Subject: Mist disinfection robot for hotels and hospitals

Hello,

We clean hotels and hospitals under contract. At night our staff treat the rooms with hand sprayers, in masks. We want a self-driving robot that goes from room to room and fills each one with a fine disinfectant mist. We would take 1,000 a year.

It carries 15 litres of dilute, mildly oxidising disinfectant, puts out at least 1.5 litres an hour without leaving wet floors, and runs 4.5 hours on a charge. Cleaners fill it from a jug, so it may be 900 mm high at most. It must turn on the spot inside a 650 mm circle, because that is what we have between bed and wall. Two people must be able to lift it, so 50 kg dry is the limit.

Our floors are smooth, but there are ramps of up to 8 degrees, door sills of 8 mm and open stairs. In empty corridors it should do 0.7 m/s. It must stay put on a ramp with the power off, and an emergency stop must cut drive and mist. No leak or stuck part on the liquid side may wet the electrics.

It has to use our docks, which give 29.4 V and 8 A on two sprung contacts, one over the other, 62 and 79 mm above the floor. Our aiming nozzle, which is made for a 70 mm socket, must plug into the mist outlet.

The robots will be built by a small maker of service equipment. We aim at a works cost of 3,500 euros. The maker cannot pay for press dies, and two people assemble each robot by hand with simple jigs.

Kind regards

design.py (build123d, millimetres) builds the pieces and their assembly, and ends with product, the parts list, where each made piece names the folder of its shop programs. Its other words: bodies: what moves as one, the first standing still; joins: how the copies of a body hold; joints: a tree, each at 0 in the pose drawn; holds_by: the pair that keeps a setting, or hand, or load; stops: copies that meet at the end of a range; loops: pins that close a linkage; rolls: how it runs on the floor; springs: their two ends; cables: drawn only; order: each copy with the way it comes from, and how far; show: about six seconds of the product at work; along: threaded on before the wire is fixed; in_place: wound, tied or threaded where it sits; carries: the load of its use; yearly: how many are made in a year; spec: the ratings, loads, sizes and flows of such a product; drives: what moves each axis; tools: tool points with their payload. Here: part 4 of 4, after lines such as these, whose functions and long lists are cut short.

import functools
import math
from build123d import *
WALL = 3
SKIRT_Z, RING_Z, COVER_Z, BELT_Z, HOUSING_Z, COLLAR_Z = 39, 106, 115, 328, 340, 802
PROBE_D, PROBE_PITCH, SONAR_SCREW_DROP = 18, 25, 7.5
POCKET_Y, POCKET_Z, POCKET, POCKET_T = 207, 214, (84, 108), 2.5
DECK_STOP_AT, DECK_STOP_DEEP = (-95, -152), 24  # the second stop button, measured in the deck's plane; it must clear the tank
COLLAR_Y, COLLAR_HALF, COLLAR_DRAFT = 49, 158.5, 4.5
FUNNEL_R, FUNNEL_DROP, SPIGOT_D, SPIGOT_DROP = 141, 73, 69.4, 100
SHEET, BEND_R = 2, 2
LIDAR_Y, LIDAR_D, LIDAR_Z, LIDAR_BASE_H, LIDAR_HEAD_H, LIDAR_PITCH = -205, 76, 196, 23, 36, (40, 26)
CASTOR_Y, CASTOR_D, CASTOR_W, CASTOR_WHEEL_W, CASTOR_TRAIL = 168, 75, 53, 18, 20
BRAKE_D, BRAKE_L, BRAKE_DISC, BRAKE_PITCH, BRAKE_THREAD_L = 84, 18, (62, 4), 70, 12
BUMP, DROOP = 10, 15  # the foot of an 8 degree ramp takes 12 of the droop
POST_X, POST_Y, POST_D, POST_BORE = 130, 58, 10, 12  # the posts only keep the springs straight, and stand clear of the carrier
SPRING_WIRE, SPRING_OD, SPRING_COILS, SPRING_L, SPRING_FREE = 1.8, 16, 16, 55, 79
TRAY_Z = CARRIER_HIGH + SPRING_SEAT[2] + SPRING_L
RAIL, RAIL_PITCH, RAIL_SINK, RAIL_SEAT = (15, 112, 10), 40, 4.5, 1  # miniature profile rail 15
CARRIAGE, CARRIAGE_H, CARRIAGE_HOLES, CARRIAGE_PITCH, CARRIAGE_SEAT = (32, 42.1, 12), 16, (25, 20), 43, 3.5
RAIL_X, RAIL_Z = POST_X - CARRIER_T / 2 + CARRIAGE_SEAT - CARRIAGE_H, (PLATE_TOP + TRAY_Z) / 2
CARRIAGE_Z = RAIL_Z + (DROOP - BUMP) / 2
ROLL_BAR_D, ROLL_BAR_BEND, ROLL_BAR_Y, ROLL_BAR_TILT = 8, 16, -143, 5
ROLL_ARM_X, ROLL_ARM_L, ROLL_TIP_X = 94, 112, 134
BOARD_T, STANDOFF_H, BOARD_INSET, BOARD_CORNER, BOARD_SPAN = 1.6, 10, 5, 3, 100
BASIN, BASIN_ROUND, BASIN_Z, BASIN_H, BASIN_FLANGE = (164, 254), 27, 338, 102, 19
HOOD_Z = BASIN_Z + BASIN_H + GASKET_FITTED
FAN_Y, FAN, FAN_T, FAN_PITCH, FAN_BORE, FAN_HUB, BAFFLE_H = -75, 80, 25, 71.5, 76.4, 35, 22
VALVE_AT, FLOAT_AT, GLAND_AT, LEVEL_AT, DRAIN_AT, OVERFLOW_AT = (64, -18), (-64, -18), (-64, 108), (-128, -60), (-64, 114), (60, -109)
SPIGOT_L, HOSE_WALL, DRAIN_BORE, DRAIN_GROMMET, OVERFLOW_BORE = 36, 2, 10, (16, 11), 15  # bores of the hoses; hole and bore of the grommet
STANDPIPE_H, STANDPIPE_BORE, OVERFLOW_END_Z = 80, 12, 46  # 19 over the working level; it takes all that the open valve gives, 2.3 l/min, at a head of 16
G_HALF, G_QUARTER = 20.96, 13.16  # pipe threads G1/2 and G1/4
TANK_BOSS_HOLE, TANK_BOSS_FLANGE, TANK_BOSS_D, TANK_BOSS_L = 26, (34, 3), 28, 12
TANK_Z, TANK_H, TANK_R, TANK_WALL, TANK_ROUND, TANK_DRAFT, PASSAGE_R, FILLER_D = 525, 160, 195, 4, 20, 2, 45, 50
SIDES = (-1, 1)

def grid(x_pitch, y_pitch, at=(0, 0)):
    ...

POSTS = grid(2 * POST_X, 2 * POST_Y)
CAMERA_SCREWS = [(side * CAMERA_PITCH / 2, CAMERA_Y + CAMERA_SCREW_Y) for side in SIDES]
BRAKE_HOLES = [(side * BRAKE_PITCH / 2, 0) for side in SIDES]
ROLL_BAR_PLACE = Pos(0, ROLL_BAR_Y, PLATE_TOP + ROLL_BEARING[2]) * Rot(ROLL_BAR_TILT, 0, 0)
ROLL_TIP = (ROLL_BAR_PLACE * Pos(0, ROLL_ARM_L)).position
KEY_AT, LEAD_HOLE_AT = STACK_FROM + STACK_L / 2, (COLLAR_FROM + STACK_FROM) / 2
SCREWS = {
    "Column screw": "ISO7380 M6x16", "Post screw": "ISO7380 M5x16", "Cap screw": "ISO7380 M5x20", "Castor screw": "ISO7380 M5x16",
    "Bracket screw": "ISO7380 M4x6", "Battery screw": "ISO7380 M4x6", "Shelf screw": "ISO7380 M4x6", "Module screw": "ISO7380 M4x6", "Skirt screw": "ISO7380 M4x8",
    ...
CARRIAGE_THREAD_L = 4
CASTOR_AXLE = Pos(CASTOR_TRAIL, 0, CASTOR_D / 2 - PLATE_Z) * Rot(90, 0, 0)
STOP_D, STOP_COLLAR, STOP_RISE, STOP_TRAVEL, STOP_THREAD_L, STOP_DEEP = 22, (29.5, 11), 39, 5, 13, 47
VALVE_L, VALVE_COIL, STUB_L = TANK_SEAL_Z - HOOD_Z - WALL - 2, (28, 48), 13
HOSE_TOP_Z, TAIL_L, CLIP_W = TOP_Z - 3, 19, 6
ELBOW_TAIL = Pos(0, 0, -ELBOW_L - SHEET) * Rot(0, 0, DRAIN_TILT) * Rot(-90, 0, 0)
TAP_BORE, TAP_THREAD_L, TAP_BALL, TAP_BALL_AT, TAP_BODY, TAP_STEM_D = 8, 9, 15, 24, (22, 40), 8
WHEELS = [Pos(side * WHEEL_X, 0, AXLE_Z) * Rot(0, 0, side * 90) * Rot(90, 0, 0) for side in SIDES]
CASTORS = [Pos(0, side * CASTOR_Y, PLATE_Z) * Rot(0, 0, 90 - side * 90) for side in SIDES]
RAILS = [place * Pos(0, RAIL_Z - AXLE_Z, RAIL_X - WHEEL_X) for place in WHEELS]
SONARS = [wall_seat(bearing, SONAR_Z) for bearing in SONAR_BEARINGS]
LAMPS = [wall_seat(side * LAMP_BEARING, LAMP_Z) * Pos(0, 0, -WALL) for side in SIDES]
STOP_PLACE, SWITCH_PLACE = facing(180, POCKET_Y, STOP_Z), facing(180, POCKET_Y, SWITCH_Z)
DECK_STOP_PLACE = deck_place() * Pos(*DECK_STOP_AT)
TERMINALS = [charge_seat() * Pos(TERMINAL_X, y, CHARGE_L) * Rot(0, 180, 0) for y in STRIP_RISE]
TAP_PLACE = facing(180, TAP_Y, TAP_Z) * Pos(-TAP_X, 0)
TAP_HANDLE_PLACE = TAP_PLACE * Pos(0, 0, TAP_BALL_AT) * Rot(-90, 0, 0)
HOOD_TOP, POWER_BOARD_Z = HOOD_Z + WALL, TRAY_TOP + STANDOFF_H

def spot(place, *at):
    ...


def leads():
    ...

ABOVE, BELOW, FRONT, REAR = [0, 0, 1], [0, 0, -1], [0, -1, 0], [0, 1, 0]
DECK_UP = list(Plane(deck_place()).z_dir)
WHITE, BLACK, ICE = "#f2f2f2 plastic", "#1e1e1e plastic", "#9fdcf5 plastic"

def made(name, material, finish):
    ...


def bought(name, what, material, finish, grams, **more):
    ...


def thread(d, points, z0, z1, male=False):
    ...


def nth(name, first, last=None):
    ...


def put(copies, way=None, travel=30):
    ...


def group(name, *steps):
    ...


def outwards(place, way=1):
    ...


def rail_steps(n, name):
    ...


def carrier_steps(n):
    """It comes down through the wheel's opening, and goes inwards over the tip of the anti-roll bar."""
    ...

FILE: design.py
def wheel_steps(n, name):
    """The drum goes over the stator in a guided jig, because its magnets pull sideways before the bearing meets the axle."""
    out, back = outwards(WHEELS[n - 1]), outwards(WHEELS[n - 1], -1)
    return [
        group(f"{name} cover", put(f"Wheel cover-{n}"), put([f"Cover bearing inner ring-{n}", f"Cover bearing outer ring-{n}"], out, 15), put(f"Shaft seal-{n}", back, 15), put(f"Encoder ring-{n}", out, 10)),
        group(f"{name} drum", put(f"Drum-{n}"), put([f"Drum bearing inner ring-{n}", f"Drum bearing outer ring-{n}"], back, 50), put(f"Magnet rotor-{n}", back, 40), put(f"Tyre-{n}", out, 50)),
        group(f"{name} wheel", put(f"Axle-{n}"), put(f"Wire bush-{2 * n - 1}", BELOW, 10), put([f"Wire bush-{2 * n}", f"Key-{n}"], ABOVE, 10), put([f"Stator core-{n}", f"Stator windings-{n}"], out, 45), put(f"Hall board-{n}", back, 60), put(f"Wave washer-{n}", out, 15),
              put(f"@{name} cover", back, 55), put(f"@{name} drum", out, 50), put(nth("Wheel screw", 6 * n - 5, 6 * n), back, 15), put([f"Brake body-{n}", f"Brake disc-{n}"], back, 50), put(f"Lead sleeve-{n}", back, 15)),
        put(f"@{name} wheel", BELOW, 80), put(f"Axle cap-{n}", BELOW), put(nth("Cap screw", 2 * n - 1, 2 * n), BELOW), put(nth("Brake screw", 2 * n - 1, 2 * n), back, 35),
    ]


def skirt_steps():
    steps = [put("Skirt-1"), put(nth("Drop sensor", 1, 6), ABOVE, 15), put(nth("Sensor hub", 1, 2), ABOVE)]
    for n, place in enumerate(SONARS, 1):
        steps += [put(f"Sonar-{n}", outwards(place, -1), 8), put(f"Sonar screw-{n}", outwards(place), 12)]
    for n, side in enumerate(SIDES, 1):
        steps += [put(f"Marker lamp-{n}", outwards(LAMPS[n - 1], -1), 10), put(f"@side block {n}", [side, 0, 0], 40), put(nth("Side block screw", 2 * n - 1, 2 * n), [-side, 0, 0], 15)]
    return steps + [put("@charge block", REAR, 40), put(nth("Charge block screw", 1, 2), FRONT, 20), put("Light ring-1", ABOVE, 15), put("Ring LEDs-1", ABOVE, 15)]


def wheel_bodies(n, name):
    fixed = ["Carrier", "Axle cap", "Axle", "Lead sleeve", "Key", "Stator core", "Stator windings", "Hall board", "Cover bearing inner ring", "Drum bearing inner ring", "Wave washer", "Brake body"]
    turning = ["Drum", "Wheel cover", "Tyre", "Magnet rotor", "Encoder ring", "Shaft seal", "Cover bearing outer ring", "Drum bearing outer ring", "Brake disc"]
    pairs = [copy for piece in ("Carriage", "Spring seat", "Cap screw", "Brake screw", "Wire bush") for copy in nth(piece, 2 * n - 1, 2 * n)]
    return {f"{name} carrier": [f"{piece}-{n}" for piece in fixed] + pairs + nth("Carriage screw", 8 * n - 7, 8 * n),
            f"{name} wheel": [f"{piece}-{n}" for piece in turning] + nth("Wheel screw", 6 * n - 5, 6 * n)}


def hinge(name, on, place, axis, **more):
    return {"name": name, "type": "hinge", "on": on, "moves": name, "at": list(spot(place, 0, 0)), "axis": axis, **more}


PAIR, ENDS = ((1, "right"), (2, "left")), ((1, "front"), (2, "rear"))
WHEEL_JOINS = [("Stator core", "Axle", "glue"), ("Key", "Axle", "glue"), ("Lead sleeve", "Axle", "press"), ("Hall board", "Stator core", "glue"), ("Cover bearing inner ring", "Axle", "glue"),
               ("Cover bearing outer ring", "Wheel cover", "press"), ("Drum bearing outer ring", "Drum", "press"), ("Shaft seal", "Wheel cover", "press"),
               ("Encoder ring", "Wheel cover", "glue"), ("Magnet rotor", "Drum", "glue"), ("Tyre", "Drum", "glue")]
CASTOR = "twin-wheel robot castor 75 x 53, plate 60 x 60, 60 kg"
STATOR = "wound outer-rotor stator 88 x 21, 27 slots, 24 V, 4 N m rated, 10 N m peak"
LIDAR = "scanning lidar 76 mm with motor and encoder, 25 m, 5 V 2.5 W"
AXIAL_FAN = "sealed axial fan with brushless motor, 80 x 25, 24 V 3 W, 64 m3/h"
STOP_BUTTON = "latching mushroom emergency stop, hole 22, head 30, two break contacts 10 A"
DECK_STOP = f"sealed one-piece latching mushroom emergency stop, hole 22, head 30, {DECK_STOP_DEEP} deep, two break contacts"
ROCKER = "round snap-in rocker switch for a 23 mm hole, 20 A 30 V DC"

GUIDE = f"profile rail miniature 15, {RAIL[1]} long, with two standard carriages, 4.61 kN each"
BRAKE = "flat hollow spring-applied brake 84 x 18, 4 N m, square drive 38, 24 V, 15 W to lift and 2 W to hold"
DRAIN_TAP = "ball tap G1/4, PP and FKM, with a 10 mm hose tail"
WET_SCREWS = ("Atomiser screw", "Hood screw", "Fan screw")
TIE_COPIES = nth("Cable tie", 1, 3) + ["Charge lead tie-1"]
DRIVE_MM = 600
CASTOR_TURN = round(math.degrees(DRIVE_MM / (CASTOR_D / 2)))

product = {
    "name": "Autonomous disinfection spray robot",
    "yearly": 1000,
    "pieces": {
        **made("Housing", "ABS", WHITE), **made("Collar", "ABS", WHITE), **made("Front cover", "ABS", WHITE), **made("Rear cover", "ABS", WHITE),
        **made("Deck", "ABS", "#303030 plastic"), **made("Belt ring", "ABS", BLACK), **made("Skirt", "PC-ABS", "#262626 plastic"), **made("Side block", "ABS", BLACK), **made("Charge block", "ABS", BLACK),
        **made("Grille", "PP", BLACK), **made("Filler bung", "TPE", "black rubber"), **made("Camera window", "acrylic", BLACK), **made("Light ring", "PC", ICE), **made("Collar light", "PC", ICE),
        **made("Charge strip", "brass C260", "nickel"),
        **made("Base plate", "structural steel S355", "zinc steel"), **made("Top plate", "structural steel S355", "zinc steel"), **made("Board tray", "structural steel S355", "zinc steel"), **made("Axle cap", "structural steel S355", "zinc steel"),
        **made("Battery cradle", "steel DC01", "zinc steel"), **made("Battery strap", "steel DC01", "zinc steel"), **made("Lidar shelf", "steel DC01", "zinc steel"),
        **made("Cover bracket", "steel DC01", "zinc steel"), **made("Camera bracket", "steel DC01", "zinc steel"), **made("Tank shelf", "stainless steel 304", "stainless steel"),
        **made("Column", "aluminium 6061-T6", "aluminium"), **made("Tank post", "aluminium 6061-T6", "aluminium"), **made("Guide post", "steel C45", "zinc steel"),
        **made("Rail post", "aluminium 6061-T6", "aluminium"), **made("Anti-roll bar", "alloy steel 42CrMo4", "blackened steel"),
        **made("Tank strap", "stainless steel 304", "stainless steel"), **made("Tap bracket", "stainless steel 304", "stainless steel"), **made("Air filter", "foam", "black rubber"),
        **made("Carrier", "aluminium 6061-T6", "aluminium"), **made("Spring", "spring steel", "blackened steel"), **made("Stop washer", "rubber EPDM", "black rubber"),
        **made("Axle", "steel C45", "blackened steel"), **made("Drum", "aluminium 6061-T6", "#242424 paint"), **made("Wheel cover", "aluminium 6061-T6", "#242424 paint"), **made("Tyre", "rubber NR", "black rubber"),
        **made("Mist tray", "PP", "light grey plastic"), **made("Hood", "PP", "light grey plastic"), **made("Hood gasket", "foam", "black rubber"), **made("Riser", "PVC", "dark grey plastic"), **made("Vent pipe", "PVC", "dark grey plastic"),
        **made("Tank", "HDPE", "#e6e6dc plastic"), **made("Power board", "FR4", "green"), **made("Mist board", "FR4", "green"),
        **{name: {"bought": standard, "material": "stainless steel 316" if name in WET_SCREWS else "stainless steel 304", "finish": "blackened steel" if name == "Sonar screw" else "stainless steel"} for name, standard in SCREWS.items()},
        "Cover bearing inner ring": {"bought": "BEARING 6002"}, "Cover bearing outer ring": {"bought": "BEARING 6002"},
        "Drum bearing inner ring": {"bought": "BEARING 6001"}, "Drum bearing outer ring": {"bought": "BEARING 6001"},
        "Spring seat": {"bought": "ISO7089 M10"}, "Castor nut": {"bought": "ISO7040 M5"}, "Buffer nut": {"bought": "ISO10511 M4"},
        "Large insert": {"bought": "INSERT M4x8"}, "Small insert": {"bought": "INSERT M3x6"}, "Terminal washer": {"bought": "ISO7089 M3"},
        "Riser seal": {"bought": "ORING 75x3", "material": "rubber EPDM"}, "Funnel seal": {"bought": "ORING 64x3", "material": "rubber EPDM"},
        **bought("Standoff", "brass board spacer M3, 10 high, with stud", "brass", "brass", 2, threads=thread(3, [(0, 0)], 0, -6, True) + thread(3, [(0, 0)], STANDOFF_H, STANDOFF_H - 6)),
        **bought("Base grommet", "push-in rubber grommet, hole 20, bore 15, panel 5", "rubber EPDM", "black rubber", 2.5, flexible=True),
        **bought("Thick grommet", "push-in rubber grommet, hole 20, bore 15, panel 4", "rubber EPDM", "black rubber", 2.3, flexible=True),
        **bought("Thin grommet", "push-in rubber grommet, hole 20, bore 15, panel 3", "rubber EPDM", "black rubber", 2.2, flexible=True),
        **bought("Sleeve grommet", "push-in rubber sleeve grommet, hole 20, bore 15, panel 4, 14 high", "rubber EPDM", "black rubber", 3.6, flexible=True),
        **bought("Drain grommet", "push-in rubber grommet, hole 16, bore 11, panel 4", "rubber EPDM", "black rubber", 1.8, flexible=True),
        **bought("Lead grommet", "split push-in rubber grommet, hole 20, bore 4, panel 3", "rubber EPDM", "black rubber", 3, flexible=True),
        **bought("Motor grommet", "split push-in rubber grommet, hole 20, bore 8, panel 5", "rubber EPDM", "black rubber", 3.3, flexible=True),
        **bought("Lead sleeve", "rubber sleeve grommet for a 7 mm bore and a 5 mm lead", "rubber EPDM", "black rubber", 0.5),
        **bought("Wire bush", "insulating bush 3.1 x 3.5 x 7, nylon", "pa66", "white plastic", 0.02),
        **bought("Cable tie", "cable tie 3.6 x 140, nylon, 180 N", "pa66", BLACK, 0.7, flexible=True), **bought("Charge lead tie", "cable tie 3.6 x 200, nylon, 180 N", "pa66", BLACK, 1, flexible=True),
        **bought("Battery pad", "self-adhesive EPDM foam tape 25 x 5, 160 long", "foam", "black rubber", 3),
        **bought("Tank pad", "self-adhesive EPDM foam tape 25 x 5, 40 long", "foam", "black rubber", 0.8), **bought("Ring seal", "self-adhesive EPDM foam tape 4 x 2, 1530 long", "foam", "black rubber", 2),
        **bought("Filler grommet", "push-in rubber grommet, hole 50, bore 41, panel 4", "rubber EPDM", "black rubber", 6.5, flexible=True),
        **bought("Rail", GUIDE, "bearing steel", "ground steel", 119),
        **bought("Carriage", GUIDE, "bearing steel", "ground steel", 59, threads=thread(3, grid(*CARRIAGE_HOLES), CARRIAGE_H, CARRIAGE_H - CARRIAGE_THREAD_L)),
        **bought("Roll bearing", "split plain bearing block for an 8 mm shaft, PA, two like halves, holes 20", "pa6", BLACK, 13),
        **bought("Roll sleeve", "plain bush 8 x 10 x 12, plastic", "acetal", "grey plastic", 0.5),
        **bought("Buffer", "rubber stop buffer 15 x 8 with stud M4 x 10", "rubber", "black rubber", 4, threads=thread(4, [(0, 0)], 0, 10, True)),
        **bought("Brake body", BRAKE, "steel", "blackened steel", 420, threads=thread(4, BRAKE_HOLES, 0, BRAKE_THREAD_L)), **bought("Brake disc", BRAKE, "steel with linings", "dark grey", 30),
        **bought("Wave washer", "wave spring washer 12 x 18 x 0.2, for 12 mm shaft, 25 N", "spring steel", "bright steel", 0.2, flexible=True),
        **bought("Terminal spacer", "round spacer M3 x 7, bore 3.2, outside 6, nickel-plated brass", "brass", "nickel", 1.2),
        **bought("Ring terminal", "insulated crimp ring terminal, hole 3.2, for 1.5 mm2 wire", "copper, tinned", "tin", 0.7),
        **bought("Lock washer", "spring lock washer M3, DIN 127 B, 3.1 x 6.2 x 0.8", "zinc steel", "zinc steel", 0.1),
        **bought("Key", "parallel key DIN6885 A 5 x 5 x 16, steel C45", "steel C45", "steel", 2.9),
        **bought("Shaft seal", "rotary shaft seal 15 x 26 x 7, type A, nbr", "rubber NBR", "black rubber", 5.5),
        **bought("Stator core", STATOR, "laminated silicon steel", "steel", 540), **bought("Stator windings", STATOR, "copper", "copper", 240),
        **bought("Magnet rotor", "outer rotor ring 98 x 21 with 30 neodymium magnets", "steel ring with neodymium magnets", "nickel", 200),
        **bought("Hall board", "Hall sensor and encoder reader board, half ring 56 x 28, 5 V", "FR4", "green", 4),
        **bought("Encoder ring", "magnetic encoder ring 43 x 35, 1400 lines with its reader", "bonded ferrite", "dark grey", 3),
        **bought("Castor mount", CASTOR, "zinc steel", "zinc steel", 200),
        **bought("Castor hood", CASTOR, "pa6", BLACK, 95), **bought("Castor wheel", CASTOR, "pa6 with polyurethane tread", BLACK, 75),
        **bought("Battery", "lithium battery pack 7S 25.9 V 40 Ah, 30 A, with protection board and thermistor", "lithium cells in a case", "#2456a0 plastic", 6900),
        **bought("Computer", "fanless navigation computer with Wi-Fi and inertial unit, 9 to 36 V 15 W", "aluminium", "dark grey paint", 450),
        **bought("Motor driver", "two-channel brushless servo driver 24 V, 2 x 15 A peak, CAN", "aluminium", "#202830 paint", 330),
        **bought("Step-up converter", "sealed step-up converter 24 V to 48 V 3 A", "aluminium", "aluminium", 300),
        **bought("Sensor hub", "RS485 sensor splitter, seven ports, 5 V, on adhesive tape", "ABS", "dark grey plastic", 16),
        **bought("Lidar base", LIDAR, "PC", BLACK, 120, threads=thread(3, grid(*LIDAR_PITCH), 0, 6)), **bought("Lidar head", LIDAR, "PC", "#161616 plastic", 80),
        **bought("Depth camera", "stereo depth camera 90 x 25 x 25, USB 5 V 3 W", "aluminium", "dark grey paint", 72, threads=thread(3, [(x, 0) for x, _ in CAMERA_SCREWS], 0, 6)),
        **bought("Screen", "5 inch touch screen module with cover glass, USB 5 V 2 W", "glass", "#5a78d2 plastic", 130),
        **bought("Sonar", "twin-probe ultrasonic ranging sensor, RS485, 5 V", "ABS", "#2a2a2a plastic", 14, threads=thread(2, [(0, -SONAR_SCREW_DROP)], -WALL, -WALL - 6)),
        **bought("Side sensor", "infrared distance sensor 8 mm, 5 V", "PC", BLACK, 2), **bought("Drop sensor", "infrared drop sensor 10 mm, 5 V", "PC", BLACK, 3),
        **bought("Marker lamp", "flat-top LED indicator 5 mm with resistor, white, 5 V 0.05 W", "PC", "white plastic", 0.4),
        **bought("Ring LEDs", "flexible side-view LED strip, blue, 24 V 5 W, 1.56 m, self-adhesive", "polyimide", "white plastic", 25),
        **bought("Collar LEDs", "flexible side-bending LED strip, blue, 24 V 3 W, 1 m, self-adhesive", "polyimide", "white plastic", 12),
        **bought("Speaker", "voice loudspeaker 52 mm square, 8 ohm 5 W", "zinc steel", "dark grey paint", 105),
        **bought("Stop button body", STOP_BUTTON, "pa6", "yellow plastic", 14, threads=thread(STOP_D, [(0, 0)], -STOP_THREAD_L, -0.5, True)), **bought("Stop button head", STOP_BUTTON, "pa6", "red plastic", 9),
        **bought("Stop button nut", STOP_BUTTON, "pa6", "grey plastic", 4, threads=thread(STOP_D, [(0, 0)], -POCKET_T - 6, -POCKET_T)), **bought("Stop button contacts", STOP_BUTTON, "pa6", "grey plastic", 28),
        **bought("Deck stop body", DECK_STOP, "pa6", "yellow plastic", 24, threads=thread(STOP_D, [(0, 0)], -STOP_THREAD_L, -0.5, True)), **bought("Deck stop head", DECK_STOP, "pa6", "red plastic", 9),
        **bought("Deck stop nut", DECK_STOP, "pa6", "grey plastic", 4, threads=thread(STOP_D, [(0, 0)], -POCKET_T - 6, -POCKET_T)),
        **bought("Power switch body", ROCKER, "pa6", BLACK, 6), **bought("Power switch rocker", ROCKER, "pc", BLACK, 2.5),
        **bought("Fan frame", AXIAL_FAN, "pbt, glass-filled", BLACK, 44), **bought("Fan rotor", AXIAL_FAN, "pbt, glass-filled", "dark grey plastic", 30),
        **bought("Atomiser", "submersible ultrasonic atomiser, four 20 mm discs, 1.7 MHz, 48 V 100 W, 2 l/h, with dry-run cut-out", "stainless steel 316", "stainless steel", 950),
        **bought("Tank boss", "spin-weld tank fitting G1/2, HDPE", "HDPE", "#e6e6dc plastic", 5, threads=thread(G_HALF, [(0, 0)], -TANK_BOSS_L, TANK_WALL)),
        **bought("Tank seal", "flat seal for G1/2, 21 x 28 x 2, EPDM", "rubber EPDM", "black rubber", 0.6),
        **bought("Feed valve", "direct-acting solenoid water valve for gravity feed, PP and FKM, G1/2 in, 16 mm spigot out, closed at rest, 24 V 5 W", "PP", "white plastic", 110, threads=thread(G_HALF, [(0, 0)], 0, STUB_L, True)),
        **bought("Float switch", "float level switch with two floats, PP, 16 mm barbed plug, 0.5 A", "PP", "white plastic", 18),
        **bought("Level switch", "optical level switch G1/2, 5 V", "PPSU", "white plastic", 18, threads=thread(G_HALF, [(0, 0)], 0, STUB_L, True)),
        **bought("Drain hose", "silicone hose 10 x 14, 70 long", "silicone", "#e8e8e8 rubber", 6, tube=DRAIN_BORE + 2 * HOSE_WALL),
        **bought("Overflow hose", f"silicone hose 15 x 19, {HOSE_TOP_Z - OVERFLOW_END_Z} long", "silicone", "#e8e8e8 rubber", 34, tube=OVERFLOW_BORE + 2 * HOSE_WALL),
        **bought("Hose clip", "ear hose clip 14 mm", "stainless steel 304", "stainless steel", 1.5), **bought("Overflow clip", "ear hose clip 19 mm", "stainless steel 304", "stainless steel", 2),
        **bought("Duckbill", "push-in duckbill drain valve for a 15 mm hose", "silicone", "black rubber", 2.5),
        **bought("Drain elbow", "hose barb elbow G1/4, hose 10 mm, PP", "PP", "white plastic", 6, threads=thread(G_QUARTER, [(0, 0)], -SHEET, TAP_THREAD_L, True)),
        **bought("Drain tap body", DRAIN_TAP, "PP", "white plastic", 12, threads=thread(G_QUARTER, [(0, 0)], 0, TAP_THREAD_L + 2)), **bought("Drain tap handle", DRAIN_TAP, "PP", "blue plastic", 4),
    },
    "bodies": {
        "frame": ["Base plate-1"], **wheel_bodies(1, "right"), **wheel_bodies(2, "left"),
        **{f"{end} castor": [f"Castor hood-{n}"] for n, end in ENDS}, **{f"castor wheel {n}": [f"Castor wheel-{n}"] for n in range(1, 5)},
        "lidar": ["Lidar head-1"], "fan": ["Fan rotor-1"], "stop button": ["Stop button head-1"], "deck stop": ["Deck stop head-1"], "power switch": ["Power switch rocker-1"],
        "anti-roll bar": ["Anti-roll bar-1", *nth("Roll sleeve", 1, 2)], "drain tap": ["Drain tap handle-1"],
    },
    # The frame's screws without a lock nut go in with a medium thread-locking compound, and the drain elbow with thread tape; neither is listed as a join
    "joins": [
        *[[f"{a}-{n}", f"{b}-{n}", how] for n, _ in PAIR for a, b, how in WHEEL_JOINS],
        *[[sleeve, "Anti-roll bar-1", "press"] for sleeve in nth("Roll sleeve", 1, 2)],
        *[[copy, host, "press"] for host, copies in (("Mist tray-1", nth("Large insert", 1, 8)), ("Belt ring-1", nth("Large insert", 9, 12)), ("Front cover-1", nth("Small insert", 1, 4))) for copy in copies],
        *[[f"Stop washer-{n}", f"Guide post-{n}", "press"] for n in range(1, 5)],
        *[[copy, host, "snap"] for host, copies in (
            ("Base plate-1", nth("Base grommet", 1, 3) + nth("Motor grommet", 1, 2)), ("Board tray-1", nth("Thick grommet", 1, 2)), ("Top plate-1", nth("Sleeve grommet", 1, 4) + ["Thick grommet-3", "Drain grommet-1"]),
            ("Tank-1", ["Filler grommet-1"]), ("Hood-1", nth("Thin grommet", 1, 2) + ["Lead grommet-1"]), ("Rear cover-1", ["Power switch body-1"])) for copy in copies],
        *[[copy, "Skirt-1", "glue"] for copy in nth("Marker lamp", 1, 2) + nth("Drop sensor", 1, 6) + nth("Sensor hub", 1, 2)],
        *[[f"Side sensor-{n}", f"Side block-{n}", "glue"] for n, _ in PAIR], *[[f"Tank boss-{n}", "Tank-1", "weld"] for n, _ in PAIR], *[[f"Tank pad-{n}", "Tank strap-1", "glue"] for n, _ in PAIR],
        *[[copy, f"Axle-{n}", "glue"] for n, _ in PAIR for copy in nth("Wire bush", 2 * n - 1, 2 * n)],
        ["Feed valve-1", "Thin grommet-1", "press"], ["Float switch-1", "Thin grommet-2", "press"], ["Ring seal-1", "Top plate-1", "glue"], ["Air filter-1", "Rear cover-1", "rests"],
        *[[tie, f"Column-{n}", "tie"] for n, tie in enumerate(TIE_COPIES, 1)], ["Battery pad-1", "Battery strap-1", "glue"],
        ["Drain hose-1", "Mist tray-1", "press"], ["Drain hose-1", "Drain elbow-1", "press"], *[[clip, "Drain hose-1", "crimp"] for clip in nth("Hose clip", 1, 2)],
        ["Overflow hose-1", "Mist tray-1", "press"], ["Overflow clip-1", "Overflow hose-1", "crimp"], ["Duckbill-1", "Overflow hose-1", "press"],
        ["Riser seal-1", "Hood-1", "press"], ["Riser-1", "Riser seal-1", "press"], ["Funnel seal-1", "Collar-1", "press"], ["Tank-1", "Tank shelf-1", "rests"], ["Grille-1", "Collar-1", "rests"], ["Filler bung-1", "Collar-1", "press"],
        ["Housing-1", "Belt ring-1", "glue"], ["Deck-1", "Housing-1", "glue"], ["Screen-1", "Housing-1", "glue"], ["Camera window-1", "Front cover-1", "glue"],
        ["Collar LEDs-1", "Collar-1", "glue"], ["Collar light-1", "Collar-1", "glue"], ["Vent pipe-1", "Collar-1", "glue"], ["Ring LEDs-1", "Light ring-1", "glue"], ["Light ring-1", "Skirt-1", "glue"],
    ],
    "joints": [
        *[{"name": f"{name} suspension", "type": "slide", "on": "frame", "moves": f"{name} carrier", "at": list(spot(RAILS[n - 1], 0, CARRIAGE_Z - RAIL_Z, RAIL[2])), "axis": ABOVE, "range": [-DROOP, BUMP]} for n, name in PAIR],
        *[hinge(f"{name} wheel", f"{name} carrier", WHEELS[n - 1] * Pos(0, 0, KEY_AT), [1, 0, 0]) for n, name in PAIR],
        *[hinge(f"{end} castor", "frame", CASTORS[n - 1], ABOVE) for n, end in ENDS],
        *[hinge(f"castor wheel {2 * n - k}", f"{end} castor", CASTORS[n - 1] * CASTOR_AXLE, outwards(CASTORS[n - 1] * CASTOR_AXLE, -1)) for n, end in ENDS for k in (1, 0)],
        hinge("lidar", "frame", Pos(0, LIDAR_Y, LIDAR_Z + LIDAR_BASE_H), ABOVE), hinge("fan", "frame", Pos(0, FAN_Y, HOOD_TOP), ABOVE),
        {"name": "stop button", "type": "slide", "on": "frame", "moves": "stop button", "at": list(spot(STOP_PLACE, 0, 0, STOP_RISE)), "axis": FRONT, "range": [0, STOP_TRAVEL], "holds_by": ["Stop button head-1", "Stop button body-1"]},
        {"name": "deck stop", "type": "slide", "on": "frame", "moves": "deck stop", "at": list(spot(DECK_STOP_PLACE, 0, 0, STOP_RISE)), "axis": outwards(DECK_STOP_PLACE, -1), "range": [0, STOP_TRAVEL], "holds_by": ["Deck stop head-1", "Deck stop body-1"]},
        hinge("power switch", "frame", SWITCH_PLACE, [1, 0, 0], range=[0, 20], holds_by=["Power switch rocker-1", "Power switch body-1"]),
        hinge("drain tap", "frame", TAP_HANDLE_PLACE, ABOVE, range=[0, 90], holds_by=["Drain tap handle-1", "Drain tap body-1"]),
        hinge("anti-roll bar", "frame", ROLL_BAR_PLACE, [1, 0, 0], range=[math.degrees(math.asin((ROLL_TIP.Z - ROLL_BAR_PLACE.position.Z + lift) / ROLL_ARM_L)) - ROLL_BAR_TILT for lift in (-DROOP, BUMP)]),
    ],
    "loops": [{"between": [f"{name} carrier", "anti-roll bar"], "type": "slot", "at": [side * POST_X, ROLL_TIP.Y, ROLL_TIP.Z], "axis": [1, 0, 0], "along": REAR} for side, (_, name) in zip(SIDES, PAIR)],
    "stops": [stop for n, name in PAIR for stop in (
        {"joint": f"{name} suspension", "at": BUMP, "between": [f"Carrier-{n}", f"Buffer-{n}"]},
        {"joint": f"{name} suspension", "at": -DROOP, "between": [f"Carrier-{n}", f"Stop washer-{2 * n}"]})],
    "springs": [{"copy": f"Spring-{k + 1}", "from": [f"{PAIR[k // 2][1]} carrier", [x, y, TRAY_Z - SPRING_L]], "to": ["frame", [x, y, TRAY_Z]]} for k, (x, y) in enumerate(POSTS)],
    "drives": [
        *[{"joint": f"{name} wheel", "by": [f"Stator core-{n}", f"Magnet rotor-{n}"], "rated": 4, "peak": 10, "speed": 780, "brake": True} for n, name in PAIR],
        {"joint": "lidar", "by": ["Lidar base-1", "Lidar head-1"], "rated": 0.01, "peak": 0.02, "speed": 3600},
        {"joint": "fan", "by": ["Fan frame-1", "Fan rotor-1"], "rated": 0.005, "peak": 0.01, "speed": 18000},
    ],
    "rolls": {"along": FRONT, "wheels": [[f"{name} wheel", f"Tyre-{n}"] for n, name in PAIR]},
    "tools": [{"on": "Tank-1", "at": [0, 0, TANK_Z + TANK_H / 2], "payload_kg": 15}],
    "carries": [{"on": ["Tank shelf-1"], "newtons": 150}],
    # Rails. Battery, 25.9 V 30 A (29.4 V 8 A from the dock, by the two strips, a 10 A fuse and an ideal diode): 25 A fuse, then
    #   24 V behind a 5 A fuse and the power switch, 3 A: computer (3 A fuse; its USB ports give 5 V to lidar, camera and screen; it drives the speaker), 5 V converter, and on a 2 A fuse light ring and stop circuit;
    #   24 V behind two 30 A relays in series, 20 A peak: motor driver (2 x 7.5 A from the rail, 2 x 15 A in the phases) and sprayer (5 A, 7 A fuse);
    #   5 V 1 A, from the power board: its controller and the RS485 bus of both sensor hubs (sonars, side and drop sensors, marker lamps); the mist board makes its own;
    #   48 V 2.1 A, from the step-up converter: atomiser.
    # The two stop buttons lie in series, contact by contact. Each of these two lines feeds one relay's coil; the first also feeds the resistor that charges the drives' capacitors before the relays close, the second both brakes.
    # The controller reads the rail between and behind the relays, and does not start if one has stuck. With either button pressed or the power off the brakes give 8 N m;
    # Top speed is for level floor that the depth camera sees ahead; elsewhere, and backwards, the computer keeps to 0.3 m/s, from which it stops in 40 of the 70 that the drop sensors give.
    # After a reversal, while the castors swing round, it keeps to 0.15 m/s for 200.
    # Each hub motor has one lead to the motor driver with its three phases, Hall sensors and encoder, and each brake one to the power board; the computer commands the driver by CAN.
    # The mist board switches step-up converter, fan, feed valve and collar light (the last three on a 1 A fuse), and reads the lower float and the tank's level switch; the upper float breaks the valve's supply.
    # Plugs that must not be swapped differ. The skirt's leads have no slack: they are drawn up through their grommets as it is raised, tied to the columns and plugged in last.
    # The leads to housing and rear cover have a loop of 300 above the board tray, so that these come off before they are unplugged
    "cables": leads(),
    # Tank and basin are emptied, flushed and descaled through the drain tap, with the feed valve opened from the screen.
    "order": [
        put("Base plate-1"), put(nth("Base grommet", 1, 3) + nth("Motor grommet", 1, 2), ABOVE, 12),
        *[put([f"Castor mount-{n}", f"Castor hood-{n}", *nth("Castor wheel", 2 * n - 1, 2 * n)], BELOW) for n, _ in ENDS], put(nth("Castor screw", 1, 8), ABOVE), put(nth("Castor nut", 1, 8), BELOW, 9),
        put(nth("Cover bracket", 1, 2), ABOVE), put(nth("Bracket screw", 1, 4), ABOVE), put("Speaker-1", ABOVE), put(nth("Sensor screw", 7, 10), ABOVE),
        *rail_steps(1, "right"), *rail_steps(2, "left"),
        group("anti-roll bar", put("Anti-roll bar-1"), *[put(f"Roll sleeve-{n}", [side, 0, 0], 15) for n, side in enumerate(SIDES, 1)]),
        put(nth("Roll bearing", 1, 2), ABOVE), put("@anti-roll bar", ABOVE), put(nth("Roll bearing", 3, 4), ABOVE), put(nth("Bearing screw", 1, 4), ABOVE, 40),
        put(nth("Stop washer", 1, 4), ABOVE), *carrier_steps(1), *carrier_steps(2), put(nth("Guide post", 1, 4), ABOVE, 70), put(nth("Post screw", 1, 4), BELOW),
        *wheel_steps(1, "right"), *wheel_steps(2, "left"), put(nth("Spring seat", 1, 4), ABOVE, 70), put(nth("Spring", 1, 4), ABOVE, 70),
        put("Battery cradle-1", BELOW), put(nth("Battery screw", 1, 4), BELOW), put("Battery-1", ABOVE, 180), group("strap", put("Battery strap-1"), put("Battery pad-1", BELOW, 70)), put("@strap", ABOVE, 120), put(nth("Battery screw", 5, 6), ABOVE),
        group("board tray", put("Board tray-1"), put(nth("Buffer", 1, 2), BELOW), put(nth("Buffer nut", 1, 2), ABOVE), put(nth("Thick grommet", 1, 2), ABOVE, 12)), put("@board tray", ABOVE),
        put(nth("Post screw", 5, 8) + nth("Post screw", 13, 16), ABOVE),
        put(nth("Standoff", 1, 6), ABOVE), put("Power board-1", ABOVE), put(nth("Board screw", 1, 6), ABOVE), put(["Computer-1", "Motor driver-1"], ABOVE, 60), put(nth("Module screw", 1, 8), ABOVE),
        group("lidar", put("Lidar shelf-1"), put(["Lidar base-1", "Lidar head-1"], ABOVE), put(nth("Sensor screw", 1, 4), BELOW)), put("@lidar", ABOVE), put(nth("Shelf screw", 1, 4), ABOVE),
        put(nth("Column", 1, 4), ABOVE), put(nth("Column screw", 1, 4), BELOW), put(TIE_COPIES) | {"in_place": "tied"},
        group("camera", put("Camera bracket-1"), put("Depth camera-1", FRONT), put(nth("Sensor screw", 5, 6), REAR)),
        group("hood", put("Hood-1"), put(nth("Thin grommet", 1, 2), ABOVE, 12), put(["Fan frame-1", "Fan rotor-1"], ABOVE), put(nth("Fan screw", 1, 4), ABOVE, 40), put("Float switch-1", ABOVE, 70)),
        group("mist unit", put("Mist tray-1"), put(nth("Large insert", 1, 8), ABOVE, 12), put("Atomiser-1", ABOVE, 110), put(nth("Atomiser screw", 1, 2), ABOVE, 110), put("Hood gasket-1", ABOVE),
              put("@hood", ABOVE, 70), put(nth("Hood screw", 1, 8), ABOVE), put("Lead grommet-1", ABOVE, 12)),
        group("drain hose", put("Drain hose-1"), put("Hose clip-1", ABOVE, 15), put("Hose clip-2", outwards(TAP_PLACE * ELBOW_TAIL, -1), 15), put("Drain elbow-1", outwards(TAP_PLACE * ELBOW_TAIL, -1), 25)),
        group("overflow hose", put("Overflow hose-1"), put("Overflow clip-1", ABOVE, 15), put("Duckbill-1", BELOW, 20)),
        group("top plate", put("Top plate-1"), put(nth("Sleeve grommet", 1, 4) + ["Thick grommet-3", "Drain grommet-1"], ABOVE, 12), put("Ring seal-1", ABOVE), put(nth("Cover bracket", 3, 4), BELOW), put(nth("Bracket screw", 5, 8), BELOW),
              put("@camera", BELOW), put("Tap bracket-1", BELOW), put(nth("Bracket screw", 9, 12), BELOW), put(nth("Standoff", 7, 10), BELOW), put("Mist board-1", BELOW), put(nth("Board screw", 7, 10), BELOW),
              put("@drain hose", FRONT, 15), put(["Drain tap body-1", "Drain tap handle-1"], REAR, 15),
              put("Step-up converter-1", BELOW), put(nth("Module screw", 9, 12), BELOW), put("@mist unit", ABOVE, 50), put(nth("Foot screw", 1, 4), BELOW),
              put(nth("Tank post", 1, 4), ABOVE), put(nth("Column screw", 9, 12), BELOW), put("@overflow hose", BELOW)),
        put("@top plate", ABOVE, 300), put(nth("Column screw", 5, 8), ABOVE), put("Riser seal-1", ABOVE), put("Riser-1", ABOVE, 40),
        group("tank strap", put("Tank strap-1"), put(nth("Tank pad", 1, 2), BELOW, 170)),
        group("tank", put("Tank-1"), put(nth("Tank boss", 1, 2), BELOW, 12), put("Filler grommet-1", ABOVE, 12), put("Tank shelf-1", BELOW, 100), put(nth("Tank seal", 1, 2), BELOW), put(["Feed valve-1", "Level switch-1"], BELOW),
              put("@tank strap", ABOVE, 175), put(nth("Strap screw", 1, 2), ABOVE)),
        put("@tank", ABOVE, 300), put(nth("Column screw", 13, 16), ABOVE),
        group("belt ring", put("Belt ring-1"), put(nth("Large insert", 9, 12), BELOW, 12)),
        group("housing", put("Housing-1"), put("Deck-1", DECK_UP, 70), put("Screen-1", DECK_UP), put(["Deck stop body-1", "Deck stop head-1"], DECK_UP, 60), put("Deck stop nut-1", outwards(DECK_STOP_PLACE, -1)), put("Collar-1", ABOVE, 140), put(nth("Collar screw", 1, 4), BELOW, 70),
              put("Collar LEDs-1", ABOVE), put("Collar light-1", ABOVE), put("Vent pipe-1", ABOVE, 130), put("Funnel seal-1", BELOW), put("@belt ring", BELOW)),
        put("@housing", ABOVE, 410), put(nth("Housing screw", 1, 4), BELOW),
        *[group(f"side block {n}", put(f"Side block-{n}"), put(f"Side sensor-{n}", [-side, 0, 0], 40)) for n, side in enumerate(SIDES, 1)],
        group("charge block", put("Charge block-1"), put(nth("Charge strip", 1, 2), REAR), put(nth("Strip screw", 1, 4), FRONT, 40),
              *[put(nth(piece, 1, 2), outwards(TERMINALS[0]), 40) for piece in ("Terminal spacer", "Ring terminal", "Terminal washer", "Lock washer", "Terminal screw")]),
        group("skirt", *skirt_steps()), put("@skirt", BELOW, 120), put(nth("Skirt screw", 1, 6), BELOW, 70),
        group("front cover", put("Front cover-1"), put(nth("Small insert", 1, 4), REAR, 12), put("Camera window-1", REAR)), put("@front cover", FRONT, 260),
        group("rear cover", put("Rear cover-1"), put(["Stop button body-1", "Stop button head-1"], REAR, 60), put("Stop button nut-1", FRONT), put("Stop button contacts-1", FRONT),
              put(["Power switch body-1", "Power switch rocker-1"], REAR, 70)), put("@rear cover", REAR, 260), put(nth("Cover screw", 1, 4), REAR, 100),
        put("Air filter-1", REAR, 115), put("Filler bung-1", ABOVE, 40), put("Grille-1", ABOVE, 45),
    ],
    "show": [
        {"light": True, "move": {"front castor": -90, "rear castor": 90, "lidar": 360, "fan": 720}, "seconds": 1},
        {"move": {"roll": DRIVE_MM, "lidar": 1440, "fan": 3600, **{f"castor wheel {n}": CASTOR_TURN for n in range(1, 5)}}, "seconds": 2.5, "steady": True},
        {"move": {"right suspension": BUMP, "left suspension": BUMP, "lidar": 1620, "fan": 4320}, "seconds": 0.5},
        {"move": {"right suspension": 0, "left suspension": 0, "front castor": 90, "rear castor": 270, "lidar": 1800, "fan": 5040}, "seconds": 0.5},
        {"move": {"roll": 0, "lidar": 2520, "fan": 7200, **{f"castor wheel {n}": 2 * CASTOR_TURN for n in range(1, 5)}}, "seconds": 2, "steady": True},
    ],
    "spec": {
        "grams": 44000,
        "size": [506, 528, COLLAR_Z], "volts": 25.9, "watts": 166, "run_hours": 4.5,
        "flows": [  # the liquid falls from the tank through the feed valve into the basin; the fan blows the mist from there up the riser and out of the grille
            {"of": "water", "bar": 0.02, "in": [0, -TANK_R / 2, TANK_Z + TANK_H / 2], "out": [*VALVE_AT, HOOD_Z - 2 * WALL], "bore": 5},
            {"of": "air", "bar": 0.001, "in": [0, FAN_Y - FAN / 3, HOOD_Z - BAFFLE_H / 2], "out": [0, COLLAR_Y, COLLAR_Z - FUNNEL_DROP], "bore": 50},
            # If the valve sticks open, the standpipe leads the liquid past the electrics to the floor
            {"of": "water", "bar": 0.002, "in": [*OVERFLOW_AT, BASIN_Z + STANDPIPE_H - WALL], "out": [*OVERFLOW_AT, OVERFLOW_END_Z], "bore": 10},
            {"of": "water", "bar": 0.02, "in": [*DRAIN_AT, BASIN_Z], "out": list(spot(TAP_PLACE, 0, 0, TAP_BODY[1] + TAIL_L - WALL)), "open": {"drain tap": 90}, "shut": {"drain tap": 0}, "bore": 6},
        ],
    },
}
